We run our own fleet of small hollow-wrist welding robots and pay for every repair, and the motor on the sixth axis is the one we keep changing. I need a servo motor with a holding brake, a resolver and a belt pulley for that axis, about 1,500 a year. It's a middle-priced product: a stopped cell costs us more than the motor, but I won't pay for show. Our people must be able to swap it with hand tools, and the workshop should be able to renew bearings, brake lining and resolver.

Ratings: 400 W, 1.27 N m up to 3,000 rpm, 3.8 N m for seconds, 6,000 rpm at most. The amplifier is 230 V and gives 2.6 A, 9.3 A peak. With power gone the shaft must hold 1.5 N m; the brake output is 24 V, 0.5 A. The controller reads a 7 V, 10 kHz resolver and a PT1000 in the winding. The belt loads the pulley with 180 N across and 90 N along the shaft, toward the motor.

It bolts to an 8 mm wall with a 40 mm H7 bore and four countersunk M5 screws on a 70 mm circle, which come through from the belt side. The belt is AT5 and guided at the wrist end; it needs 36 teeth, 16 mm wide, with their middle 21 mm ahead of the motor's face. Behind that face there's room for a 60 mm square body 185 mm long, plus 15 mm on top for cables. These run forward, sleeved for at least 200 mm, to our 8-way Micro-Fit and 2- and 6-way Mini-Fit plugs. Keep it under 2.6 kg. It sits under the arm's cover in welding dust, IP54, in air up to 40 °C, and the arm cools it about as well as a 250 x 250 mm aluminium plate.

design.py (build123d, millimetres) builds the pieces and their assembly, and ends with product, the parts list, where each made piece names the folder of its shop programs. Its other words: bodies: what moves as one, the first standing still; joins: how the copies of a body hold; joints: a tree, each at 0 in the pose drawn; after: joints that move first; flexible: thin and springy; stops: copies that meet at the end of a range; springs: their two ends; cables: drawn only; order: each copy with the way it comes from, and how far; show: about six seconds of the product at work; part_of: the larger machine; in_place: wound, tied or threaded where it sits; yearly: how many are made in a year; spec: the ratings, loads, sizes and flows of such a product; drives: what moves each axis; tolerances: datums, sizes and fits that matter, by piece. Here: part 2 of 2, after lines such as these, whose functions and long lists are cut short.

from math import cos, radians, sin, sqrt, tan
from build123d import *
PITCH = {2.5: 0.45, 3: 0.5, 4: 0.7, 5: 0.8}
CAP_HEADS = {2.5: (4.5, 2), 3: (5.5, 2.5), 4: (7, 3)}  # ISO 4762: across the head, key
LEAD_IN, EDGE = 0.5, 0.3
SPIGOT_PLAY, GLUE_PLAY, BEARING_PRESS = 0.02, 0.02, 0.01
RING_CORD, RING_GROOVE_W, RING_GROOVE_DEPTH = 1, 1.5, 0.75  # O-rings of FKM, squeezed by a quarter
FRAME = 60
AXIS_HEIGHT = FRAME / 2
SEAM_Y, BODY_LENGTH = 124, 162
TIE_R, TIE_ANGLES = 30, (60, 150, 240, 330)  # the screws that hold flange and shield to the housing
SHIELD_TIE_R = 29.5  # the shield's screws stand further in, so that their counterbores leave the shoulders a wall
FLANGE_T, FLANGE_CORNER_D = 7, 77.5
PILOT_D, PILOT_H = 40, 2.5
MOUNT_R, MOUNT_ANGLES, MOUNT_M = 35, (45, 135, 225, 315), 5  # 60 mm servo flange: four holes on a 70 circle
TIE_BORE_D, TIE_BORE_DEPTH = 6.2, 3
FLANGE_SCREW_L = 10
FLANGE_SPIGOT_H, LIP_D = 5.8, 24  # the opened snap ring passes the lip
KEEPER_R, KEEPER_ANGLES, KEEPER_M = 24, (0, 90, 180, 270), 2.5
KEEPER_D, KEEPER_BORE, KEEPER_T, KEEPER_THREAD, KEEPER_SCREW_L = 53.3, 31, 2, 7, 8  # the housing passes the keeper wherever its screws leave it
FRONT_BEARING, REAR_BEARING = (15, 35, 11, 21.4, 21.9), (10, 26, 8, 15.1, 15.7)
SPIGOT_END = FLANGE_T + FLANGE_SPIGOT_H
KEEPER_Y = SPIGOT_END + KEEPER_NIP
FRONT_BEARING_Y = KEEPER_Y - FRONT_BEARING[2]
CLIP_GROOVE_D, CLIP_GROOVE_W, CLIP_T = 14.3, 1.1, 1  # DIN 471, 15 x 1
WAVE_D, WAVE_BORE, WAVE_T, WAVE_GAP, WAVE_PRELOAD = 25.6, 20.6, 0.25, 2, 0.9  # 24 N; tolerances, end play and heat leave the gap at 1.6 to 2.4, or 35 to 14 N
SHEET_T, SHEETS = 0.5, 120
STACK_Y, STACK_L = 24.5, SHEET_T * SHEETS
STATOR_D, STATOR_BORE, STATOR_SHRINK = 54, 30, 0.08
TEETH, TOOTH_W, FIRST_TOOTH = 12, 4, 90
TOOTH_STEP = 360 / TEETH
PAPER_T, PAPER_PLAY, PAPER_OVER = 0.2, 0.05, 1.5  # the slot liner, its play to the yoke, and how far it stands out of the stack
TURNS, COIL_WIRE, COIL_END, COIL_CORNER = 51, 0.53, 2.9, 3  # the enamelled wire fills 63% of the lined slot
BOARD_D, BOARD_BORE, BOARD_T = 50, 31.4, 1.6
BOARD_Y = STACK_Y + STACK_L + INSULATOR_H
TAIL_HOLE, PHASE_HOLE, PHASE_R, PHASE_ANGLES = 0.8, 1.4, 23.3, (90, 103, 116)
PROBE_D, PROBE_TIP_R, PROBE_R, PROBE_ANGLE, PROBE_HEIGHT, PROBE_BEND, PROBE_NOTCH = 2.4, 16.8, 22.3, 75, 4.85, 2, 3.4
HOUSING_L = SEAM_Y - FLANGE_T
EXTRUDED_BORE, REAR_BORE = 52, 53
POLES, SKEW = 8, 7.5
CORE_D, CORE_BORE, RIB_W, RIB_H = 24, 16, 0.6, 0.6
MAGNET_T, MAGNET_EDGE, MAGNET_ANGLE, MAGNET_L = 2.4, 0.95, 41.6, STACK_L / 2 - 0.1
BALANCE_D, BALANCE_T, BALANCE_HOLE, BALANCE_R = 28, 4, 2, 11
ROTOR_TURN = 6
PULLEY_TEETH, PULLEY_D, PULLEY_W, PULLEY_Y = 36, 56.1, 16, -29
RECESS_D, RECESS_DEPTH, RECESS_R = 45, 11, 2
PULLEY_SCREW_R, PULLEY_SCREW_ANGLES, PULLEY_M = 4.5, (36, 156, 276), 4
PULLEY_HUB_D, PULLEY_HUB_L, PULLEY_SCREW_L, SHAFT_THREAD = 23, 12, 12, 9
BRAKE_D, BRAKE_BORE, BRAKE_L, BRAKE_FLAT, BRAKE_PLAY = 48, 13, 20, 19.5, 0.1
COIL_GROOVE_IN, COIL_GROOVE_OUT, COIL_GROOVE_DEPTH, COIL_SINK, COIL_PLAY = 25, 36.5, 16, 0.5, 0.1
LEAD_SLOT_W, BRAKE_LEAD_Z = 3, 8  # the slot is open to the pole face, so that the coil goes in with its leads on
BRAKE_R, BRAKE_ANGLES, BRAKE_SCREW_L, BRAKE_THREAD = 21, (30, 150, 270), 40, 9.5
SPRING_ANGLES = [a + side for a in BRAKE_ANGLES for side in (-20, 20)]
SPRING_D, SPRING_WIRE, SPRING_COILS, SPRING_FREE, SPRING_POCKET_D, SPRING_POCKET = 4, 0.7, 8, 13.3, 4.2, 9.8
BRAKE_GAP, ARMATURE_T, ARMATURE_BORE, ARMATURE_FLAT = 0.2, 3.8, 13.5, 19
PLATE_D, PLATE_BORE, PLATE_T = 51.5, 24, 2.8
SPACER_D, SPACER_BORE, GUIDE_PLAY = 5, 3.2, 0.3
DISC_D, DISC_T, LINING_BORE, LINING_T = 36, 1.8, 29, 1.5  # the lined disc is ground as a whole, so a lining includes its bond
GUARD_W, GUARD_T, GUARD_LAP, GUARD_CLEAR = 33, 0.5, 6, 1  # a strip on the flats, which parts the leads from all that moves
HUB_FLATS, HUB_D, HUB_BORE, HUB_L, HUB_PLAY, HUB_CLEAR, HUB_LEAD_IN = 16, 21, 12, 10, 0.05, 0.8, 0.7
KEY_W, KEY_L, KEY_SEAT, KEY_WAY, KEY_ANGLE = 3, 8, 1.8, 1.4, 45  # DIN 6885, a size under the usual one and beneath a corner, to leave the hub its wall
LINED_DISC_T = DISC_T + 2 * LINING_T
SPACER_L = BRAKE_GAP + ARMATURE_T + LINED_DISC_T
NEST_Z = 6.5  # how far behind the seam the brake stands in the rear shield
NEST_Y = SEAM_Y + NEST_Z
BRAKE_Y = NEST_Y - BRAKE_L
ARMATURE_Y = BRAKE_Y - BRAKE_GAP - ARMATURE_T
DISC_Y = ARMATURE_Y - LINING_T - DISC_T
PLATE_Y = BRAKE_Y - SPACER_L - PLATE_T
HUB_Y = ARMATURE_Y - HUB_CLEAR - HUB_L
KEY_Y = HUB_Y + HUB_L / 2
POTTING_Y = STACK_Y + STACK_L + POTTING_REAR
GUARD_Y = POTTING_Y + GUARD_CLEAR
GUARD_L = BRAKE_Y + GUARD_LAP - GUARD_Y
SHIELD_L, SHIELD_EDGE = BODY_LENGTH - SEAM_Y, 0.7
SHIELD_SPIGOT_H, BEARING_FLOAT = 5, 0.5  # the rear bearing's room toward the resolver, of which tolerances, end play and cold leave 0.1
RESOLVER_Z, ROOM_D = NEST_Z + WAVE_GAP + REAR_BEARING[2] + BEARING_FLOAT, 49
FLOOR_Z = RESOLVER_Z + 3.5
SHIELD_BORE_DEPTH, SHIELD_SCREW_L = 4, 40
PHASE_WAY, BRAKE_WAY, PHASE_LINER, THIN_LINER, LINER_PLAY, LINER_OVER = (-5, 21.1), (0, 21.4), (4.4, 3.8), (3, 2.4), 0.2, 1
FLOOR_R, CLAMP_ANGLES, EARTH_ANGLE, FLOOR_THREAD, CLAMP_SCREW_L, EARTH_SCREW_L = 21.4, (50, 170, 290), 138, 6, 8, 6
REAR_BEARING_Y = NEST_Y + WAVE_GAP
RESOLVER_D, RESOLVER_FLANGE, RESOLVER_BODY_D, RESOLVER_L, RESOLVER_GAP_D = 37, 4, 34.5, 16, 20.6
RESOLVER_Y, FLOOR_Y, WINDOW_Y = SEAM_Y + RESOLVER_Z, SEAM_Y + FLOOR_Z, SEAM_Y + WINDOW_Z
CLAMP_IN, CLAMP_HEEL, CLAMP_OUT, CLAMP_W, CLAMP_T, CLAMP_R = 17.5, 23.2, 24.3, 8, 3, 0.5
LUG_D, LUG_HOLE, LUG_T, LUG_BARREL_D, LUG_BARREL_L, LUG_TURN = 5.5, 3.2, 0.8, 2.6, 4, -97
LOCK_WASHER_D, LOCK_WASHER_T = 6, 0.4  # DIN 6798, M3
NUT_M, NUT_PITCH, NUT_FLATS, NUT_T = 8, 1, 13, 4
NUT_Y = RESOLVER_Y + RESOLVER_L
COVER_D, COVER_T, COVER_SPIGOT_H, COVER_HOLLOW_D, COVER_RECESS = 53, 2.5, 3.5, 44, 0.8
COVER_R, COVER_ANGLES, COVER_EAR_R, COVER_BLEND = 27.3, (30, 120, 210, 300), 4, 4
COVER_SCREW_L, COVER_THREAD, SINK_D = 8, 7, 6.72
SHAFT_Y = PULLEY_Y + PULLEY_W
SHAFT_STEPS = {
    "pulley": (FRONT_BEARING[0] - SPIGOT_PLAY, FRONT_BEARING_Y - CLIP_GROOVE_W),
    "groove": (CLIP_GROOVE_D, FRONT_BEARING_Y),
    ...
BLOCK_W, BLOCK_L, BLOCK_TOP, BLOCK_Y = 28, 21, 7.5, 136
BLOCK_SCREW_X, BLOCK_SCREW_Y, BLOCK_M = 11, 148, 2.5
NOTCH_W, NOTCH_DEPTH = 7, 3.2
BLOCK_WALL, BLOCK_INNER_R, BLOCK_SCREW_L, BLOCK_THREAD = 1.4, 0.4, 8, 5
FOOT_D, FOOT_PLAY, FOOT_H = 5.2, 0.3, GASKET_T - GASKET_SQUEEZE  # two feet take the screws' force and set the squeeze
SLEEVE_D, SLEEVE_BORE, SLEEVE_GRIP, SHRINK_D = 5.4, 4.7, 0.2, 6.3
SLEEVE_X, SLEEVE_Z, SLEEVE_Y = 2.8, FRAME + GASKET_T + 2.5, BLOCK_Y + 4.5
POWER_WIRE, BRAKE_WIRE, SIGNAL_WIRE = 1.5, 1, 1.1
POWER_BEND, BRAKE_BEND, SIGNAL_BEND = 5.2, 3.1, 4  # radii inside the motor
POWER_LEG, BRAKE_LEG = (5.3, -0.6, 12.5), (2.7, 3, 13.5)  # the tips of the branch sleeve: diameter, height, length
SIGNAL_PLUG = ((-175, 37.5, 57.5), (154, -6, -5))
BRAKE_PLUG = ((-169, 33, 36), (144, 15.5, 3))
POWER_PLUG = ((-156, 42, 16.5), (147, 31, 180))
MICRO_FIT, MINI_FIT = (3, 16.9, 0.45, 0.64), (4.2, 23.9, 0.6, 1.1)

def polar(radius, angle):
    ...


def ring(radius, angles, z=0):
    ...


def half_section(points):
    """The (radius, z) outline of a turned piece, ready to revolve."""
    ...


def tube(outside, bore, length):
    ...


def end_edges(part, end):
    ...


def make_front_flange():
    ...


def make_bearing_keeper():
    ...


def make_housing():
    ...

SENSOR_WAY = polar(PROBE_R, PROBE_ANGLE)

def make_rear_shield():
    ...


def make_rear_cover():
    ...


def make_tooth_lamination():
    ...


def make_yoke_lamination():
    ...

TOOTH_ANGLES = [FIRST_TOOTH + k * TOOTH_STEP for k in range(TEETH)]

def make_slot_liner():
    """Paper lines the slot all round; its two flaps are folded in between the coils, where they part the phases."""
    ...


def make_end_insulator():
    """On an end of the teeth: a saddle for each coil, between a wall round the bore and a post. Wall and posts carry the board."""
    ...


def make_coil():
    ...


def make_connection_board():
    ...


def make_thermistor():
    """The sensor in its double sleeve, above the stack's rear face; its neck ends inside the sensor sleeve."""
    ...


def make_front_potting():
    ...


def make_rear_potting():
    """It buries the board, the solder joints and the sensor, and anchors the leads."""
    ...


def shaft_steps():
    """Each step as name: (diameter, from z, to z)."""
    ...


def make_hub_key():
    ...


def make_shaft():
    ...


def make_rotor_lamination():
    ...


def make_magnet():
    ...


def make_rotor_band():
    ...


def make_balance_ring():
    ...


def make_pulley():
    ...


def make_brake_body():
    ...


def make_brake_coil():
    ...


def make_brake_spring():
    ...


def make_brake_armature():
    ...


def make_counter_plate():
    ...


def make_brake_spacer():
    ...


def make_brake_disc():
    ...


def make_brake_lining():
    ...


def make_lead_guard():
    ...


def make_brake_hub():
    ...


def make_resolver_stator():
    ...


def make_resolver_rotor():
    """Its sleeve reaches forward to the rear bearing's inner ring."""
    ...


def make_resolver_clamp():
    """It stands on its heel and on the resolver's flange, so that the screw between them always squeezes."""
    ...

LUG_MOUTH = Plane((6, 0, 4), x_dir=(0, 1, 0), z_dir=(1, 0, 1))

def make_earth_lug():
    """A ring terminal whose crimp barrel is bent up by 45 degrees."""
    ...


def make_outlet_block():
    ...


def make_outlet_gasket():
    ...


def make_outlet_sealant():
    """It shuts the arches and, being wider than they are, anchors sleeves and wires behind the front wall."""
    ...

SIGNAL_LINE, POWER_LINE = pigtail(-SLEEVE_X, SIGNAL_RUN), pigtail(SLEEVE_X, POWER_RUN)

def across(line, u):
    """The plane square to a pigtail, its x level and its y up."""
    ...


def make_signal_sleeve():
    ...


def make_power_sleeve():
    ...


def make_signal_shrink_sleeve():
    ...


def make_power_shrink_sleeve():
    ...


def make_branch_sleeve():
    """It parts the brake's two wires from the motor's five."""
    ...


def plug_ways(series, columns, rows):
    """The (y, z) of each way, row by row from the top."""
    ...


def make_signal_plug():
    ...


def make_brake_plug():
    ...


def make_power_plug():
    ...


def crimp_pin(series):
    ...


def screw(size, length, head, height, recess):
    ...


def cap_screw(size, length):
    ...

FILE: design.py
def torx_screw(size, length):
    """ISO 14580 cheese head."""
    with BuildSketch() as recess:
        Circle(0.47 * size)
        with PolarLocations(0.52 * size, 6):
            Circle(0.18 * size, mode=Mode.SUBTRACT)
    return screw(size, length, CAP_HEADS[size][0], 0.8 * size, recess.sketch)


def countersunk_screw(size, length):
    with BuildPart() as part:
        revolve(half_section([(0, 0), (SINK_D / 2, 0), (size / 2, (size - SINK_D) / 2), (size / 2, EDGE - length), (size / 2 - EDGE, -length), (0, -length)]), Axis.Z)
        with BuildSketch():
            RegularPolygon(size / 3, 6, major_radius=False)
        extrude(amount=-1.3, mode=Mode.SUBTRACT)
    return part.part


def make_resolver_nut():
    with BuildPart() as nut:
        with BuildSketch():
            RegularPolygon(NUT_FLATS / 2, 6, major_radius=False)
            Circle(NUT_M / 2, mode=Mode.SUBTRACT)
        extrude(amount=NUT_T)
    return nut.part


def inner_ring(bearing):
    return tube(bearing[3], bearing[0], bearing[2])


def outer_ring(bearing):
    with BuildPart() as part:
        add(tube(bearing[1], bearing[4], bearing[2]))
        chamfer(end_edges(part, 0) + end_edges(part, -1), EDGE)
    return part.part


def make_snap_ring():
    with BuildPart() as clip:
        with BuildSketch():
            with Locations((-0.4, 0)):
                Circle(CLIP_GROOVE_D / 2 + 1.8)
            with Locations((CLIP_GROOVE_D / 2 + 1.4, -2.4), (CLIP_GROOVE_D / 2 + 1.4, 2.4)):
                Circle(1.7)
                Circle(0.85, mode=Mode.SUBTRACT)
            Circle(CLIP_GROOVE_D / 2, mode=Mode.SUBTRACT)
            Rectangle(CLIP_GROOVE_D, 1.6, align=(Align.MIN, Align.CENTER), mode=Mode.SUBTRACT)
        extrude(amount=CLIP_T)
    return clip.part


def make_wave_washer():
    """Three waves, drawn higher than the gap by the preload."""
    swing = (WAVE_GAP + WAVE_PRELOAD - WAVE_T) / 2
    rims = [Edge.make_spline([Vector(*polar(d / 2, a), swing * cos(radians(3 * a)) + (WAVE_GAP - WAVE_T) / 2) for a in range(0, 360, 10)], periodic=True) for d in (WAVE_BORE, WAVE_D)]
    with BuildPart() as washer:
        add(Solid.extrude(Face.make_surface_from_curves(*rims), (0, 0, WAVE_T)))
    return washer.part


def o_ring(bore_of_seat):
    with BuildPart() as part:
        Torus((bore_of_seat - RING_CORD) / 2, RING_CORD / 2)
    return part.part


# ======================================================================== Placing
def at(y, turn=0.0):
    """On the motor's axis, y behind the flange face."""
    return Plane((0, y, AXIS_HEIGHT), x_dir=(-1, 0, 0), z_dir=(0, 1, 0)).location * Rot(0, 0, turn)


def around(y, radius, angles, flip=False):
    """Places on a circle; flip turns a screw's head to the front."""
    return [at(y, a) * Pos(radius, 0) * Rot(180 * flip, 0, 0) for a in angles]


def plug_place(position, angles):
    heading, dip, roll = angles
    return Pos(position) * Rot(0, 0, heading) * Rot(0, dip, 0) * Rot(roll, 0, 0)


SHEET_YS = [STACK_Y + k * SHEET_T for k in range(SHEETS)]
ROW = SHEETS // 2
STACK_MIDDLE = STACK_Y + STACK_L / 2
STACK_FRONT, STACK_REAR = at(STACK_Y) * Rot(180, 0, 0), at(STACK_Y + STACK_L)
LINER_END = FLOOR_Y + LINER_OVER
LUG_PLACE = at(FLOOR_Y, EARTH_ANGLE) * Pos(FLOOR_R, 0) * Rot(0, 0, LUG_TURN)
SIGNAL_PINS = [plug_place(*SIGNAL_PLUG) * Pos(0, *way) for way in plug_ways(MICRO_FIT, 2, 4)]
BRAKE_PINS = [plug_place(*BRAKE_PLUG) * Pos(0, *way) for way in plug_ways(MINI_FIT, 1, 2)]
POWER_PINS = [plug_place(*POWER_PLUG) * Pos(0, *way) for way in plug_ways(MINI_FIT, 3, 2)[-2::-1]]

if __name__ == "__main__":
    tooth_lamination, yoke_lamination, rotor_lamination = make_tooth_lamination(), make_yoke_lamination(), make_rotor_lamination()
    insulator, slot_liner, coil, magnet, balance_ring = make_end_insulator(), make_slot_liner(), make_coil(), make_magnet(), make_balance_ring()
    spring, spacer, lining, clamp = make_brake_spring(), make_brake_spacer(), make_brake_lining(), make_resolver_clamp()
    micro_pin, mini_pin = crimp_pin(MICRO_FIT), crimp_pin(MINI_FIT)
    pulley_screw_angles = [ROTOR_TURN + a for a in PULLEY_SCREW_ANGLES]
    assembly = Compound(children=[
        at(FLANGE_T) * make_housing(),  # Housing-1
        at(0) * make_front_flange(),  # Front flange-1
        at(FLANGE_T + FLANGE_SPIGOT_H / 2) * o_ring(STATOR_D),  # Flange O-ring-1
        *[place * torx_screw(3, FLANGE_SCREW_L) for place in around(TIE_BORE_DEPTH, TIE_R, TIE_ANGLES, True)],  # Flange screw
        at(FRONT_BEARING_Y) * outer_ring(FRONT_BEARING),  # Front bearing outer ring-1
        at(FRONT_BEARING_Y) * inner_ring(FRONT_BEARING),  # Front bearing inner ring-1
        at(KEEPER_Y) * make_bearing_keeper(),  # Bearing keeper-1
        *[place * torx_screw(KEEPER_M, KEEPER_SCREW_L) for place in around(KEEPER_Y + KEEPER_T, KEEPER_R, KEEPER_ANGLES)],  # Keeper screw
        *[at(y, FIRST_TOOTH) * tooth_lamination for y in SHEET_YS],  # Stator tooth lamination
        *[at(y, FIRST_TOOTH) * yoke_lamination for y in SHEET_YS],  # Stator yoke lamination
        *[place * insulator for place in (STACK_FRONT, STACK_REAR)],  # End insulator
        *[at(STACK_MIDDLE, a) * slot_liner for a in TOOTH_ANGLES],  # Slot liner
        *[at(STACK_MIDDLE, a) * coil for a in TOOTH_ANGLES],  # Stator coil
        at(BOARD_Y) * make_connection_board(),  # Connection board-1
        STACK_REAR * Rot(0, 0, PROBE_ANGLE) * make_thermistor(),  # Thermistor-1
        at(BOARD_Y + BOARD_T) * Pos(*SENSOR_WAY) * tube(*THIN_LINER, LINER_END - BOARD_Y - BOARD_T),  # Sensor sleeve-1
        STACK_FRONT * make_front_potting(),  # Front potting-1
        STACK_REAR * make_rear_potting(),  # Rear potting-1
        at(SHAFT_Y, ROTOR_TURN) * make_shaft(),  # Shaft-1
        at(FRONT_BEARING_Y - CLIP_T) * make_snap_ring(),  # Snap ring-1
        *[at(y, ROTOR_TURN) * balance_ring for y in (STACK_Y - BALANCE_T, STACK_Y + STACK_L)],  # Balance ring
        *[at(y, ROTOR_TURN) * rotor_lamination for y in SHEET_YS[:ROW]],  # Rotor lamination
        *[at(y + SHEET_T, ROTOR_TURN) * Rot(180, 0, 0) * rotor_lamination for y in SHEET_YS[ROW:]],  # Rotor lamination
        *[at(y, ROTOR_TURN + skew + k * 360 / POLES) * magnet for y, skew in ((STACK_Y, SKEW / 2), (STACK_Y + STACK_L - MAGNET_L, -SKEW / 2)) for k in range(POLES)],  # Magnet
        at(STACK_Y) * make_rotor_band(),  # Rotor band-1
        at(PULLEY_Y, ROTOR_TURN) * make_pulley(),  # Pulley-1
        *[place * cap_screw(PULLEY_M, PULLEY_SCREW_L) for place in around(PULLEY_Y + RECESS_DEPTH, PULLEY_SCREW_R, pulley_screw_angles, True)],  # Pulley screw with thread lock
        at(BRAKE_Y) * make_brake_body(),  # Brake body-1
        at(BRAKE_Y + COIL_SINK) * make_brake_coil(),  # Brake coil-1
        *[place * spring for place in around(BRAKE_Y - BRAKE_GAP, BRAKE_R, SPRING_ANGLES)],  # Brake spring
        at(ARMATURE_Y) * make_brake_armature(),  # Brake armature-1
        at(DISC_Y, ROTOR_TURN - KEY_ANGLE) * make_brake_disc(),  # Brake disc-1
        *[at(y) * lining for y in (DISC_Y - LINING_T, DISC_Y + DISC_T)],  # Brake lining
        at(KEY_Y, ROTOR_TURN) * make_hub_key(),  # Hub key-1
        at(HUB_Y, ROTOR_TURN - KEY_ANGLE) * make_brake_hub(),  # Brake hub-1
        *[place * spacer for place in around(PLATE_Y + PLATE_T, BRAKE_R, BRAKE_ANGLES)],  # Brake spacer
        at(PLATE_Y) * make_counter_plate(),  # Brake counter plate-1
        *[place * cap_screw(3, BRAKE_SCREW_L) for place in around(PLATE_Y, BRAKE_R, BRAKE_ANGLES, True)],  # Brake screw with thread lock
        Pos(0, GUARD_Y + GUARD_L / 2, AXIS_HEIGHT + BRAKE_FLAT) * make_lead_guard(),  # Lead guard-1
        at(SEAM_Y) * make_rear_shield(),  # Rear shield-1
        at(SEAM_Y - SHIELD_SPIGOT_H / 2) * o_ring(REAR_BORE),  # Shield O-ring-1
        *[place * cap_screw(3, SHIELD_SCREW_L) for place in around(BODY_LENGTH - SHIELD_BORE_DEPTH, SHIELD_TIE_R, TIE_ANGLES)],  # Shield screw
        at(NEST_Y) * make_wave_washer(),  # Wave washer-1
        at(REAR_BEARING_Y) * outer_ring(REAR_BEARING),  # Rear bearing outer ring-1
        at(REAR_BEARING_Y) * inner_ring(REAR_BEARING),  # Rear bearing inner ring-1
        at(RESOLVER_Y) * make_resolver_stator(),  # Resolver stator-1
        at(RESOLVER_Y) * make_resolver_rotor(),  # Resolver rotor-1
        at(NUT_Y) * make_resolver_nut(),  # Resolver nut with thread lock-1
        *[at(FLOOR_Y, a) * clamp for a in CLAMP_ANGLES],  # Resolver clamp
        *[place * torx_screw(3, CLAMP_SCREW_L) for place in around(FLOOR_Y + CLAMP_T, FLOOR_R, CLAMP_ANGLES)],  # Clamp screw
        LUG_PLACE * make_earth_lug(),  # Earth lug-1
        LUG_PLACE * Pos(0, 0, LUG_T) * tube(LOCK_WASHER_D, LUG_HOLE, LOCK_WASHER_T),  # Earth lock washer-1
        LUG_PLACE * Pos(0, 0, LUG_T + LOCK_WASHER_T) * torx_screw(3, EARTH_SCREW_L),  # Earth screw-1
        at(NEST_Y) * Pos(*PHASE_WAY) * tube(*PHASE_LINER, LINER_END - NEST_Y),  # Passage liner-1
        at(NEST_Y) * Pos(*BRAKE_WAY) * tube(*THIN_LINER, LINER_END - NEST_Y),  # Brake passage liner-1
        at(BODY_LENGTH) * make_rear_cover(),  # Rear cover-1
        at(BODY_LENGTH - COVER_SPIGOT_H / 2) * o_ring(ROOM_D),  # Cover O-ring-1
        *[place * countersunk_screw(3, COVER_SCREW_L) for place in around(BODY_LENGTH + COVER_T, COVER_R, COVER_ANGLES)],  # Cover screw
        Pos(0, BLOCK_SCREW_Y, FRAME) * make_outlet_gasket(),  # Outlet gasket-1
        Pos(0, BLOCK_SCREW_Y, FRAME + FOOT_H) * make_outlet_block(),  # Outlet block-1
        Pos(0, BLOCK_SCREW_Y, FRAME + FOOT_H) * make_outlet_sealant(),  # Outlet sealant-1
        *[Pos(x, BLOCK_SCREW_Y, FRAME + BLOCK_TOP - NOTCH_DEPTH) * torx_screw(BLOCK_M, BLOCK_SCREW_L) for x in (-BLOCK_SCREW_X, BLOCK_SCREW_X)],  # Outlet screw
        Pos() * make_signal_sleeve(),  # Signal sleeve-1
        Pos() * make_power_sleeve(),  # Power sleeve-1
        Pos() * make_signal_shrink_sleeve(),  # Signal shrink sleeve-1
        Pos() * make_power_shrink_sleeve(),  # Power shrink sleeve-1
        across(POWER_LINE, 1).location * make_branch_sleeve(),  # Branch sleeve-1
        plug_place(*SIGNAL_PLUG) * make_signal_plug(),  # Signal plug-1
        plug_place(*BRAKE_PLUG) * make_brake_plug(),  # Brake plug-1
        plug_place(*POWER_PLUG) * make_power_plug(),  # Power plug-1
        *[place * micro_pin for place in SIGNAL_PINS],  # Signal pin
        *[place * mini_pin for place in BRAKE_PINS],  # Brake pin
        *[place * mini_pin for place in POWER_PINS],  # Power pin
    ])


# ======================================================================== Wiring
def spot(x, y, height):
    """A point inside the motor, its height counted from the axis."""
    return Vector(x, y, AXIS_HEIGHT + height)


def on_circle(radius, angle, y):
    return (at(y, angle) * Pos(radius, 0)).position


def bend(start, way, toward, radius):
    """A quarter turn from one heading to another, as points with their directions."""
    way, toward = Vector(way), Vector(toward)
    return [(start + way * radius * sin(radians(a)) + toward * radius * (1 - cos(radians(a))), way * cos(radians(a)) + toward * sin(radians(a))) for a in (0, 45, 90)]


REAR, FRONT, UP = (0, 1, 0), (0, -1, 0), (0, 0, 1)


def in_sleeve(line, lay, steps=24):
    """A wire's run through a sleeve, at its place in the bundle."""
    return [(across(line, k / steps).from_local_coords(lay), line % (k / steps)) for k in range(steps + 1)]


def leg_tip(leg, lay):
    _, rise, length = leg
    mouth = across(POWER_LINE, 1)
    return mouth.from_local_coords((lay[0], lay[1] + rise, length)), mouth.z_dir * length + mouth.y_dir * rise


def to_pin(pin, series, *via):
    """The free end of a wire, over the given points into its crimp pin."""
    way = (pin * Pos(1, 0, 0)).position - pin.position
    return [*((Vector(p), None) for p in via), (pin.position - way, way), (pin.position + way * 0.1 * series[1], way)]


def u_turn(start, line, lay):
    """From a passage in the shield round through the window to the mouth of a sleeve."""
    mouth = across(line, 0).from_local_coords(lay)
    rise = Vector(mouth.X - start.X, 0, mouth.Z - start.Z)
    first = bend(start, REAR, rise.normalized(), rise.length / 2)
    return [*first, *bend(first[-1][0], rise.normalized(), FRONT, rise.length / 2)[1:]]


def through_shield(way, offset, start, line, lay):
    """Straight through a passage, at its place in the bundle, and round to a sleeve."""
    x, height = -way[0] + offset[0], way[1] + offset[1]
    return [*((spot(x, y, height), REAR) for y in (start, NEST_Y, FLOOR_Y - 1)), *u_turn(spot(x, LINER_END, height), line, lay)]


def wire(colour, d, points):
    """Directions that are left open follow the neighbouring points."""
    through = []
    for k, (point, way) in enumerate(points):
        way = Vector(way) if way is not None else (points[k + 1][0] - point).normalized() + (point - points[k - 1][0]).normalized()
        through.append(["frame", [round(v, 2) for v in point], [round(v, 3) for v in way.normalized()]])
    return {"d": d, "finish": f"{colour} plastic", "through": through}


def phase_wire(colour, angle, place, lay, pin, *via):
    """Straight out of the potting, and over the lead guard."""
    start = [(on_circle(PHASE_R, angle, y), REAR) for y in (BOARD_Y + BOARD_T, POTTING_Y + 0.5)]
    offset = polar(1, place)
    over = spot(offset[0] - PHASE_WAY[0], GUARD_Y + GUARD_L, max(PHASE_WAY[1] + offset[1], BRAKE_FLAT + GUARD_T + POWER_WIRE / 2 + 0.1))
    return wire(colour, POWER_WIRE, [*start, (over, REAR), *through_shield(PHASE_WAY, offset, SEAM_Y, POWER_LINE, lay),
                                     *in_sleeve(POWER_LINE, lay), leg_tip(POWER_LEG, lay), *to_pin(POWER_PINS[pin], MINI_FIT, *via)])


def earth_wire(colour, x, lay, pin, *via):
    mouth = LUG_PLACE * LUG_MOUTH.location
    rise = spot(x, WINDOW_Y + 2.5, across(POWER_LINE, 0).from_local_coords(lay).Z - AXIS_HEIGHT - POWER_BEND)
    return wire(colour, POWER_WIRE, [(mouth.position, Plane(mouth).z_dir), *bend(rise, UP, FRONT, POWER_BEND),
                                     *in_sleeve(POWER_LINE, lay), leg_tip(POWER_LEG, lay), *to_pin(POWER_PINS[pin], MINI_FIT, *via)])


def brake_wire(x, lay, pin, *via):
    start = spot(x, BRAKE_Y + BRAKE_LEAD_Z, COIL_GROOVE_OUT / 2)
    return wire("black", BRAKE_WIRE, [*bend(start, UP, REAR, BRAKE_BEND), *through_shield(BRAKE_WAY, (x, 0), SEAM_Y, POWER_LINE, lay),
                                      *in_sleeve(POWER_LINE, lay), leg_tip(BRAKE_LEG, (lay[0], 0)), *to_pin(BRAKE_PINS[pin], MINI_FIT, *via)])


def probe_wire(colour, height, lay, pin, *via):
    return wire(colour, SIGNAL_WIRE, [*through_shield(SENSOR_WAY, (0, height), POTTING_Y, SIGNAL_LINE, lay), *in_sleeve(SIGNAL_LINE, lay), *to_pin(SIGNAL_PINS[pin], MICRO_FIT, *via)])


def resolver_wire(colour, x, y, lay, pin, *via):
    mouth = across(SIGNAL_LINE, 0).from_local_coords(lay)
    start = spot(x, WINDOW_Y + y, sqrt(RESOLVER_BODY_D**2 / 4 - x**2))
    return wire(colour, SIGNAL_WIRE, [(start, UP), *bend(Vector(x, start.Y, mouth.Z - SIGNAL_BEND), UP, FRONT, SIGNAL_BEND), *in_sleeve(SIGNAL_LINE, lay), *to_pin(SIGNAL_PINS[pin], MICRO_FIT, *via)])


def copies(name, count, first=1):
    return [f"{name}-{k}" for k in range(first, count + 1)]


def bonded(names):
    return [[a, b, "glue"] for a, b in zip(names, names[1:])]


def put(names, way, travel):
    return {"put": names if isinstance(names, list) else [names], "from": list(way), "travel": travel}


def outward(angle):
    x, z = polar(1, angle)
    return -x, 0, z


def made(folder, material, finish):
    return {"folder": folder, "material": material, "finish": finish}


def torx(size, length, finish="zinc steel"):
    return {"bought": f"Torx cheese head screw ISO 14580 M{size}x{length}", "material": "steel", "finish": finish,
            "threads": [{"male": True, "d": size, "pitch": PITCH[size], "from": [0, 0, 0], "to": [0, 0, -length]}]}


def fit(d, z, size, position=None, ra=None):
    """A round feature of that diameter, at z along the piece's axis."""
    return {"at": [d / 2, 0, z], "size": size, **({"position": position} if position else {}), **({"ra": ra} if ra else {})}


def level(radius, z, place):
    return {"at": [radius, 0, z], "place": place}


def shaft_seat(step, size, ra=0.8):
    d, start, end = shaft_steps()[step]
    return {**fit(d, (start + end) / 2, size, 0.02, ra), "at": [-d / 2, 0, (start + end) / 2]}


def sealing_spigot(bore, play, middle, size):
    """The lands beside the O-ring, and the floor of its groove."""
    return [*(fit(bore - play, middle + side * (RING_GROOVE_W / 2 + 0.4), size) for side in (-1, 1)), fit(bore - play - 2 * RING_GROOVE_DEPTH, middle, "js9")]


def drawing(datums, *features):
    return {"general": "ISO 2768-mK", "datums": [[radius, 0, z] for radius, z in datums], "features": list(features)}


def sleeve(bore, finish):
    return {"bought": f"insulating sleeve, class F, 4 kV, {bore} bore", "material": "rubber", "finish": finish, "flexible": True}


def ball_bearing(number):
    """Clearance C3, since the press fit on the shaft widens the inner ring."""
    return {"bought": f"ball bearing {number} 2RS C3, seals and grease for 150 C", "material": "steel", "finish": "steel"}


def plug(name, finish, material):
    return {"bought": name, "finish": finish, "material": material}


TOOTH_STACK, YOKE_STACK, CORE_STACK = (copies(f"{name} lamination", SHEETS) for name in ("Stator tooth", "Stator yoke", "Rotor"))
MAGNETS, SPRINGS = copies("Magnet", 2 * POLES), copies("Brake spring", len(SPRING_ANGLES))
MAGNET_ANGLES = [ROTOR_TURN + skew + k * 360 / POLES for skew in (SKEW / 2, -SKEW / 2) for k in range(POLES)]
PULLEY_SCREWS, LINERS = copies("Pulley screw with thread lock", 3), ["Passage liner-1", "Brake passage liner-1"]
COILS, POTTINGS, LINED_DISC = copies("Stator coil", TEETH), ["Front potting-1", "Rear potting-1"], ["Brake disc-1", *copies("Brake lining", 2)]
FRICTION_DISC = f"brake friction disc {DISC_D} x {LINED_DISC_T:g} +-0.01, ground after bonding, {HUB_FLATS} H7 square bore, asbestos-free linings of static friction 0.4 or more"
RESIN = {"bought": "epoxy potting resin, class H, 1.2 W/m K, cast under vacuum", "material": "epoxy", "finish": "black plastic"}
RESOLVER = "brushless resolver, size 15, 7 V 10 kHz, ratio 0.5"
SIGNAL_SET, BRAKE_SET, POWER_SET = "Micro-Fit 3.0 plug, 8 way, with crimp pins, 5 A", "Mini-Fit Jr plug, 2 way, with crimp pins, 9 A", "Mini-Fit Jr plug, 6 way, with crimp pins, 600 V 9 A"
SIGNAL_LAY = [polar(1.45, k * 360 / 7) for k in range(7)] + [(0, 0)]
POWER_LAY = [polar(1.52, a) for a in (10, 170, 235, 305)] + [(0, 0)]

product = {
    "name": "Robot axis servo motor, 400 W, with holding brake, resolver and AT5 pulley",
    "yearly": 1500,
    "part_of": "sixth axis of a hollow-wrist industrial robot",
    "pieces": {
        "Housing": made("housing", "aluminium 6063-T6", "aluminium"),
        "Front flange": made("front_flange", "aluminium 6061-T6", "aluminium"),
        "Rear shield": made("rear_shield", "aluminium 6063-T6", "aluminium"),
        "Rear cover": made("rear_cover", "aluminium 6061-T6", "aluminium"),
        "Bearing keeper": made("bearing_keeper", "structural steel S355", "zinc steel"),
        "Stator tooth lamination": made("tooth_lamination", "electrical steel M400-50A", "steel"),
        "Stator yoke lamination": made("yoke_lamination", "electrical steel M400-50A", "steel"),
        "End insulator": made("end_insulator", "PPS-GF40", "black plastic"),
        "Connection board": made("connection_board", "FR4", "green plastic"),
        "Shaft": made("shaft", "steel C45", "steel"),
        "Rotor lamination": made("rotor_lamination", "electrical steel M400-50A", "steel"),
        "Balance ring": made("balance_ring", "brass C360", "brass"),
        "Pulley": made("pulley", "steel C45", "#7d7772 steel"),
        "Brake body": made("brake_body", "mild steel S235", "zinc steel"),
        "Brake spring": made("brake_spring", "spring steel", "steel"),
        "Brake armature": made("brake_armature", "mild steel S235", "steel"),
        "Brake counter plate": made("counter_plate", "mild steel S235", "steel"),
        "Brake spacer": made("brake_spacer", "stainless steel 303", "stainless steel"),
        "Lead guard": made("lead_guard", "phenolic laminate", "#8a5a2b plastic"),
        "Brake hub": made("brake_hub", "steel C45", "steel"),
        "Resolver clamp": made("resolver_clamp", "stainless steel 304", "stainless steel"),
        "Outlet block": made("outlet_block", "PA6-GF30 V0", "black plastic"),
        "Outlet gasket": made("outlet_gasket", "rubber FKM", "black rubber"),
        "Stator coil": {"bought": f"enamelled copper wire {COIL_WIRE}, grade 2, class H, wound to {TURNS} turns", "material": "copper", "finish": "copper", "grams": 14.8},
        "Slot liner": {"bought": f"aramid slot paper {PAPER_T}, class H, 6 kV, creased", "material": "aramid", "finish": "#e8dfc4 plastic", "flexible": True},
        "Front potting": RESIN,
        "Rear potting": RESIN,
        "Brake coil": {"bought": "enamelled copper wire 0.224, class H, wound to 1,380 turns, 58 ohm, for 24 V 10 W in a 1.5 N m brake and potted", "material": "copper", "finish": "copper", "grams": 51},
        "Brake disc": {"bought": FRICTION_DISC, "material": "stainless steel 304", "finish": "stainless steel"},
        "Brake lining": {"bought": FRICTION_DISC, "material": "friction lining", "finish": "#5a4632 plastic", "grams": 1.1},
        "Thermistor": {"bought": "PT1000 winding sensor in a double shrink cap of aramid and polyester, reinforced insulation to IEC 61800-5-1, 4 kV", "material": "aramid", "finish": "white plastic"},
        "Magnet": {"bought": "NdFeB arc magnet N45UH, crowned, nickel plated", "material": "NdFeB", "finish": "nickel", "grams": 4},
        "Rotor band": {"bought": "aramid roving in epoxy", "material": "aramid", "finish": "#c9a838 plastic", "grams": 1.5, "flexible": True},  # limp only until it is cured
        "Front bearing outer ring": ball_bearing(6202),
        "Front bearing inner ring": ball_bearing(6202),
        "Rear bearing outer ring": ball_bearing(6000),
        "Rear bearing inner ring": ball_bearing(6000),
        "Hub key": {"bought": f"parallel key DIN 6885 A {KEY_W}x{KEY_W}x{KEY_L}", "material": "steel C45", "finish": "steel"},
        "Snap ring": {"bought": "circlip DIN 471 15 x 1", "material": "spring steel", "finish": "blackened steel", "flexible": True},
        "Wave washer": {"bought": f"wave spring washer for a {REAR_BEARING[1]} bearing bore, {WAVE_T} thick, {WAVE_GAP + WAVE_PRELOAD:g} high, 27 N/mm", "material": "spring steel", "finish": "steel", "flexible": True},
        "Resolver stator": {"bought": RESOLVER, "material": "steel", "finish": "steel", "grams": 45},
        "Resolver rotor": {"bought": RESOLVER, "material": "steel", "finish": "steel", "grams": 20},
        "Resolver nut with thread lock": {"bought": f"ISO4035 M{NUT_M}x{NUT_PITCH}"},
        "Flange O-ring": {"bought": f"ORING {STATOR_D - 2 * RING_CORD}x{RING_CORD}"},
        "Shield O-ring": {"bought": f"ORING {REAR_BORE - 2 * RING_CORD}x{RING_CORD}"},
        "Cover O-ring": {"bought": f"ORING {ROOM_D - 2 * RING_CORD}x{RING_CORD}"},
        "Flange screw": torx(3, FLANGE_SCREW_L, "blackened steel"),
        "Keeper screw": torx(KEEPER_M, KEEPER_SCREW_L, "blackened steel"),
        "Outlet screw": torx(BLOCK_M, BLOCK_SCREW_L, "blackened steel"),
        "Clamp screw": torx(3, CLAMP_SCREW_L),
        "Earth screw": torx(3, EARTH_SCREW_L),
        "Earth lock washer": {"bought": "serrated lock washer DIN 6798 A 3.2", "material": "spring steel", "finish": "zinc steel"},
        "Pulley screw with thread lock": {"bought": f"ISO4762 M{PULLEY_M}x{PULLEY_SCREW_L}", "finish": "blackened steel"},
        "Brake screw with thread lock": {"bought": f"ISO4762 M3x{BRAKE_SCREW_L}"},
        "Shield screw": {"bought": f"ISO4762 M3x{SHIELD_SCREW_L}"},
        "Cover screw": {"bought": f"ISO10642 M3x{COVER_SCREW_L}"},
        "Earth lug": {"bought": "ring terminal M3, 1.5 mm2, angled", "material": "copper", "finish": "tin"},
        "Passage liner": sleeve(PHASE_LINER[1], "white plastic"),
        "Brake passage liner": sleeve(THIN_LINER[1], "white plastic"),
        "Sensor sleeve": sleeve(THIN_LINER[1], "white plastic"),
        "Outlet sealant": {"bought": "polyurethane potting paste, non-slump, soft, 130 C", "material": "polyurethane rubber", "finish": "black rubber"},
        "Signal sleeve": sleeve(SLEEVE_BORE, "black plastic"),
        "Power sleeve": sleeve(SLEEVE_BORE, "black plastic"),

        "Signal shrink sleeve": {"bought": "heat-shrink sleeve 9.5", "material": "rubber", "finish": "black rubber", "flexible": True},
        "Power shrink sleeve": {"bought": "heat-shrink sleeve 9.5", "material": "rubber", "finish": "black rubber", "flexible": True},
        "Branch sleeve": {"bought": "heat-shrink breakout, two legs", "material": "rubber", "finish": "black rubber", "flexible": True},
        "Signal plug": plug(SIGNAL_SET, "black plastic", "PA6"),
        "Signal pin": plug(SIGNAL_SET, "tin", "brass C260"),
        "Brake plug": plug(BRAKE_SET, "#e2e3e8 plastic", "PA6"),
        "Brake pin": plug(BRAKE_SET, "tin", "brass C260"),
        "Power plug": plug(POWER_SET, "#e2e3e8 plastic", "PA6"),
        "Power pin": plug(POWER_SET, "tin", "brass C260"),
    },
    # The lined disc also floats a tenth along its hub when the brake lifts
    "bodies": {
        "frame": ["Housing-1"],
        "rotor": ["Shaft-1", "Snap ring-1", "Front bearing inner ring-1", "Rear bearing inner ring-1", *copies("Balance ring", 2), *CORE_STACK, *MAGNETS, "Rotor band-1",
                  "Pulley-1", *PULLEY_SCREWS, "Hub key-1", "Brake hub-1", *LINED_DISC, "Resolver rotor-1", "Resolver nut with thread lock-1"],
        "armature": ["Brake armature-1"],
    },
    "joins": [
        # The sheets carry bonding varnish, and each stack is baked into one
        *bonded(TOOTH_STACK), *bonded(YOKE_STACK), *bonded(CORE_STACK),
        *[[tooth, yoke, "glue"] for tooth, yoke in zip(TOOTH_STACK, YOKE_STACK)],
        *[[name, "Housing-1", "press"] for name in YOKE_STACK],
        # Tongues and key carry the torque; retaining compound takes up their play
        *[[name, "Shaft-1", "glue"] for name in [*CORE_STACK, *copies("Balance ring", 2), "Hub key-1", "Brake hub-1"]],
        ["Front bearing inner ring-1", "Shaft-1", "press"], ["Rear bearing inner ring-1", "Shaft-1", "press"],
        ["End insulator-1", TOOTH_STACK[0], "glue"], ["End insulator-2", TOOTH_STACK[-1], "glue"],
        *[[name, "Connection board-1", "solder"] for name in COILS],
        # The resin bonds all that it wets
        *[[name, f"Slot liner-{k}", "glue"] for k, name in enumerate(COILS, 1)],
        *[[resin, name, "glue"] for resin in POTTINGS for name in ("Housing-1", *COILS)],
        *[["Rear potting-1", name, "glue"] for name in ("Connection board-1", "Thermistor-1", "Sensor sleeve-1")],
        *[[name, f"Balance ring-{1 + k // POLES}", "glue"] for k, name in enumerate(MAGNETS)],
        *[[name, "Rotor band-1", "glue"] for name in MAGNETS],
        ["Brake coil-1", "Brake body-1", "glue"],
        ["Lead guard-1", "Brake body-1", "glue"], ["Lead guard-1", "Brake counter plate-1", "glue"],
        ["Signal sleeve-1", "Outlet block-1", "clamp"], ["Power sleeve-1", "Outlet block-1", "clamp"],
        *[["Outlet sealant-1", name, "glue"] for name in ("Outlet block-1", "Signal sleeve-1", "Power sleeve-1")],
        *[[name, "Rear shield-1", "glue"] for name in LINERS],
        ["Signal shrink sleeve-1", "Signal sleeve-1", "press"], ["Power shrink sleeve-1", "Power sleeve-1", "press"], ["Power shrink sleeve-1", "Branch sleeve-1", "press"],
    ],
    "joints": [
        {"name": "shaft", "type": "hinge", "on": "frame", "moves": "rotor", "at": [0, FRONT_BEARING_Y, AXIS_HEIGHT], "axis": [0, 1, 0], "after": {"brake": BRAKE_GAP}},
        {"name": "brake", "type": "slide", "on": "frame", "moves": "armature", "at": [0, ARMATURE_Y, AXIS_HEIGHT], "axis": [0, 1, 0], "range": [0, BRAKE_GAP]},
    ],
    "stops": [
        {"joint": "brake", "at": 0, "between": ["Brake armature-1", "Brake lining-2"]},
        {"joint": "brake", "at": BRAKE_GAP, "between": ["Brake armature-1", "Brake body-1"]},
    ],
    "springs": [{"copy": name, "from": ["frame", list(on_circle(BRAKE_R, a, BRAKE_Y + SPRING_POCKET))], "to": ["armature", list(on_circle(BRAKE_R, a, BRAKE_Y - BRAKE_GAP))]}
                for name, a in zip(SPRINGS, SPRING_ANGLES)],
    "drives": [
        {"joint": "shaft", "by": [TOOTH_STACK[ROW // 2], "Magnet-1"], "rated": 1.27, "peak": 3.8, "speed": 36000, "brake": True},
    ],
    # Rails, all from the robot's cabinet, which also holds the fuses, the brake's surge diode and the stop circuit:
    #   Phases U, V, W: servo amplifier, 230 V, 2.6 A rated, 9.3 A for seconds; brown, blue and violet 0.75 mm2 from the power plug to the connection board.
    #   Earth and screen: green-yellow (one colour here) and black from the power plug to the lug on the rear shield.
    #   Brake: the amplifier's brake output, 24 V 0.5 A; two black wires from the brake plug to the coil. Without current the springs close it.
    #   Resolver: the resolver converter, 7 V 10 kHz 50 mA on the two red wires, sine on the two black, cosine on yellow and blue; signal plug.
    #   Winding sensor: the converter's PT1000 input, 1 mA; two orange wires from the signal plug, in a sleeve of their own past the phases.
    "cables": [
        phase_wire("#7a4526", PHASE_ANGLES[2], -30, POWER_LAY[2], 2, (-141, 28.5, 31), (-149, 37.5, 23.5)),
        phase_wire("#1467b8", PHASE_ANGLES[1], 90, POWER_LAY[0], 4, (-144, 24, 31), (-152.5, 31, 22.5)),
        phase_wire("#7a3b8f", PHASE_ANGLES[0], 210, POWER_LAY[4], 0, (-142, 27, 32), (-149.5, 35, 25.5)),
        earth_wire("#1d7a35", SLEEVE_X + 0.4, POWER_LAY[3], 3, (-143, 25.5, 30), (-151, 34, 22.5)),
        earth_wire("black", SLEEVE_X - 1.2, POWER_LAY[1], 1, (-143, 26, 34.7), (-151.5, 32, 28.5)),
        brake_wire(0.52, (0.52, 1.6), 0, (-151, 26.5, 39)),
        brake_wire(-0.52, (-0.52, 1.6), 1, (-151, 26.5, 37.8)),
        probe_wire("#f06a1e", 0.55, SIGNAL_LAY[2], 1, (-156.5, 30.5, 57)),
        probe_wire("#f06a1e", -0.55, SIGNAL_LAY[1], 3, (-158, 28.5, 55.5)),
        resolver_wire("#1467b8", -1.6, 1.3, SIGNAL_LAY[3], 0, (-154, 34, 54.5)),
        resolver_wire("#e6b417", -2.8, 1.3, SIGNAL_LAY[4], 2, (-154.5, 33.5, 51.5)),
        resolver_wire("black", -4, 1.3, SIGNAL_LAY[0], 5, (-158, 28.5, 53.2)),
        resolver_wire("black", -1.6, 2.5, SIGNAL_LAY[7], 4, (-155.5, 32, 50.2)),
        resolver_wire("#c8202c", -2.8, 2.5, SIGNAL_LAY[6], 7, (-158.5, 27.5, 52)),
        resolver_wire("#c8202c", -4, 2.5, SIGNAL_LAY[5], 6, (-157, 30, 51.3)),
    ],
    # Every screw but the earth screw goes in with thread lock, which also seals the keeper's four holes.
    # The coils are wound on the lined teeth from outside, and the flaps are folded in before the yoke goes on.
    # The stator is potted in the housing between two plugs, with its leads on.
    # The motor is built up on its shaft, which stands on an anvil for both presses, so that no ball takes their force.
    # The front bearing is pressed on the bare rotor by its inner ring, through the flange's lip, with the shaft on its tail.
    # The shaft then stands on its pulley end, clocked by the holes there, and the wound housing is lowered on guides that keep its bore off the magnets.
    # The brake is screwed shut with its disc centred and clocked on a square gauge, and the springs keep the disc there until the hub enters it.
    # The stator's leads are threaded through the shield, and are drawn taut over the lead guard as it closes; a bush in the rear bearing's seat
    # centres the tail meanwhile. The rear bearing is then pressed on by its inner ring.
    # The resolver is turned to its zero before it is clamped.
    # The outlet is potted with its block screwed down and the motor standing on its flange: block and gasket then form a cup, which a needle fills
    # through the window from the open rear. The cover goes on when it has cured.
    "order": [
        {"put": ["Shaft-1"]}, put("Balance ring-1", REAR, 145), *[put(name, REAR, 140) for name in CORE_STACK],
        *[put(name, outward(a), 10) for name, a in zip(MAGNETS, MAGNET_ANGLES)],
        put("Balance ring-2", REAR, 85), {"put": ["Rotor band-1"], "in_place": "wound"}, put("Hub key-1", outward(ROTOR_TURN), 5), put("Brake hub-1", REAR, 70),
        {"group": "flange with bearing", "steps": [
            {"put": ["Front flange-1"]}, put("Flange O-ring-1", REAR, 10), put(["Front bearing inner ring-1", "Front bearing outer ring-1"], REAR, 15),
            put("Bearing keeper-1", REAR, 10), put(copies("Keeper screw", 4), REAR, 15)]},
        put("@flange with bearing", FRONT, 35), put("Snap ring-1", FRONT, 20),
        {"group": "yoke stack", "steps": [put(name, REAR, 5) for name in YOKE_STACK]},
        {"group": "stator", "steps": [
            *[put(name, REAR, 5) for name in TOOTH_STACK], put("End insulator-1", FRONT, 10), put("End insulator-2", REAR, 10),
            *[put(f"Slot liner-{k}", outward(a + TOOTH_STEP / 2), 15) for k, a in enumerate(TOOTH_ANGLES, 1)],
            *[{"put": [name], "in_place": "wound"} for name in COILS],
            put("@yoke stack", FRONT, 75), put("Thermistor-1", REAR, 10), put("Connection board-1", REAR, 10), put("Sensor sleeve-1", REAR, 10)]},
        {"group": "wound housing", "steps": [{"put": ["Housing-1"]}, put("@stator", FRONT, 145), *[{"put": [name], "in_place": "poured"} for name in POTTINGS]]},
        put("@wound housing", REAR, 165),
        put(copies("Flange screw", 4), FRONT, 15),
        {"group": "shield with brake", "steps": [
            {"put": ["Rear shield-1"]}, put(LINERS, REAR, 40), put("Shield O-ring-1", FRONT, 10), put("Brake body-1", FRONT, 25), put("Brake coil-1", FRONT, 20), put(SPRINGS, FRONT, 15),
            put("Brake armature-1", FRONT, 10), put(copies("Brake spacer", 3), FRONT, 12), put(LINED_DISC, FRONT, 10), put("Brake counter plate-1", FRONT, 10),
            put(copies("Brake screw with thread lock", 3), FRONT, 45), put("Lead guard-1", UP, 15)]},
        put("@shield with brake", REAR, 75),
        put(copies("Shield screw", 4), REAR, 50),
        put("Wave washer-1", REAR, 40), put(["Rear bearing inner ring-1", "Rear bearing outer ring-1"], REAR, 40),
        put(["Resolver rotor-1", "Resolver stator-1"], REAR, 30),
        put("Resolver nut with thread lock-1", REAR, 12),
        put(copies("Resolver clamp", 3), REAR, 25), put(copies("Clamp screw", 3), REAR, 30),
        put("Earth lug-1", REAR, 25), put("Earth lock washer-1", REAR, 25), put("Earth screw-1", REAR, 30),
        put("Outlet gasket-1", UP, 10),
        *[{"put": [name], "in_place": "threaded"} for name in ("Power sleeve-1", "Signal sleeve-1", "Power shrink sleeve-1", "Signal shrink sleeve-1", "Branch sleeve-1")],
        put("Outlet block-1", UP, 15), put(copies("Outlet screw", 2), UP, 15), {"put": ["Outlet sealant-1"], "in_place": "poured"},
        {"group": "cover", "steps": [{"put": ["Rear cover-1"]}, put("Cover O-ring-1", FRONT, 8)]},
        put("@cover", REAR, 12), put(copies("Cover screw", 4), REAR, 12),
        put(["Signal plug-1", *copies("Signal pin", len(SIGNAL_PINS))], (-1, 0, 0), 20),
        put(["Brake plug-1", *copies("Brake pin", len(BRAKE_PINS))], (-1, 0, 0), 20),
        put(["Power plug-1", *copies("Power pin", len(POWER_PINS))], (-1, 0, 0), 20),
        put("Pulley-1", FRONT, 20), put(PULLEY_SCREWS, FRONT, 25),
    ],
    "show": [
        {"move": {"brake": BRAKE_GAP}, "seconds": 0.4},
        {"move": {"shaft": 720}, "seconds": 2.2},
        {"move": {"shaft": -180}, "seconds": 2.2},
        {"move": {"shaft": 0}, "seconds": 0.8},
        {"move": {"brake": 0}, "seconds": 0.4},
    ],
    # The bearings' seats on the shaft are drawn at the top of k6, the spigots in the middle of g6; all bores that locate are H7.
    # The lengths from the front bearing's floor round to the brake's nest set the wave washer's gap; spacer, armature and lined disc set the brake's.
    "tolerances": {
        "Shaft": drawing(
            [(SHAFT_STEPS["collar"][0] / 2 - 1, KEEPER_Y - SHAFT_Y), (FRONT_BEARING[0] / 2, FLANGE_T - SHAFT_Y)],
            shaft_seat("front bearing", "h6", 0.4), shaft_seat("rear bearing", "h6", 0.4),
            *[shaft_seat(step, "js6") for step in ("pulley", "core", "hub", "resolver")],
            level(REAR_BEARING[0] / 2 + 0.4, REAR_BEARING_Y - SHAFT_Y, 0.05), level(HUB_BORE / 2 + 0.4, HUB_Y - SHAFT_Y, 0.1)),
        "Housing": drawing(
            [(FRAME / 2 - 1, 0), (STATOR_D / 2, STACK_L)],
            fit(STATOR_D, STACK_L, "H7"), fit(REAR_BORE, HOUSING_L - SHIELD_SPIGOT_H, "H7", 0.03), level(FRAME / 2 - 1, HOUSING_L, 0.05)),
        "Front flange": drawing(
            [(FRAME / 2 - 1, FLANGE_T), (STATOR_D / 2, FLANGE_T + 1)],
            *sealing_spigot(STATOR_D, SPIGOT_PLAY, FLANGE_T + FLANGE_SPIGOT_H / 2, "js6"), fit(FRONT_BEARING[1], FLANGE_T, "H7", 0.02, 0.8),
            fit(PILOT_D, -PILOT_H / 2, "h7", 0.04), level(FRONT_BEARING[1] / 2 - 1, FRONT_BEARING_Y, 0.025), level(PILOT_D / 2, SPIGOT_END, 0.025)),
        "Rear shield": drawing(
            [(FRAME / 2 - 1, 0), (REAR_BORE / 2, -1)],
            *sealing_spigot(REAR_BORE, SPIGOT_PLAY, -SHIELD_SPIGOT_H / 2, "js6"), fit(REAR_BEARING[1], (NEST_Z + RESOLVER_Z) / 2, "H7", 0.02, 0.8),
            fit(RESOLVER_D, (RESOLVER_Z + FLOOR_Z) / 2, "H7", 0.04), fit(BRAKE_D, 0, "H8", 0.04), fit(ROOM_D, SHIELD_L - 2, "H8"),
            level(RESOLVER_D / 2 - 1, NEST_Z, 0.05), level(RESOLVER_D / 2 - 1, RESOLVER_Z, 0.05), level(FLOOR_R, FLOOR_Z, 0.05)),
        "Rear cover": drawing([(COVER_D / 2 - 1, 0)], *sealing_spigot(ROOM_D, 3 * SPIGOT_PLAY, -COVER_SPIGOT_H / 2, "js8")),
        "Pulley": drawing(
            [(0, PULLEY_W), (FRONT_BEARING[0] / 2, PULLEY_W + PULLEY_HUB_L / 2)],
            fit(FRONT_BEARING[0], PULLEY_W + PULLEY_HUB_L / 2, "H7"), level(PULLEY_D / 2, PULLEY_W / 2, 0.03)),
        "Balance ring": drawing([(BALANCE_D / 2 - 1, 0)], fit(CORE_BORE, BALANCE_T / 2, "H8")),
        "Brake hub": drawing(
            [(HUB_BORE / 2 + 1, 0)],
            fit(HUB_BORE, HUB_L / 2, "H7"), level(HUB_BORE / 2 + 1, HUB_L, 0.1),
            *[{"at": list(flat), "place": 0.01} for flat in ring((HUB_FLATS - HUB_PLAY) / 2, range(0, 360, 90), HUB_L / 2)]),
        "Brake body": drawing(
            [(BRAKE_R, BRAKE_L)],
            fit(BRAKE_D - BRAKE_PLAY, BRAKE_L - 2, "js8"), level(COIL_GROOVE_IN / 2 - 1, 0, 0.05),
            fit(COIL_GROOVE_OUT, COIL_GROOVE_DEPTH / 2, "H10"), fit(COIL_GROOVE_IN, COIL_GROOVE_DEPTH / 2, "h10")),
        "Brake spacer": drawing([((SPACER_D + SPACER_BORE) / 4, 0)], level((SPACER_D + SPACER_BORE) / 4, SPACER_L, 0.02)),
        "Brake armature": drawing([(DISC_D / 2, 0)], level(DISC_D / 2, ARMATURE_T, 0.01)),
    },
    "spec": {"grams": 2100, "volts": 230, "watts": 400, "rpm": 6000, "mates": [["Front flange-1", f"PCD {2 * MOUNT_R}"]],
             "loads": [{"on": "Pulley-1", "newtons": 180, "way": [0, 0, -1]}, {"on": "Pulley-1", "newtons": 90, "way": [0, 1, 0]}, {"joint": "shaft", "newton_metres": 3.8}]},
}
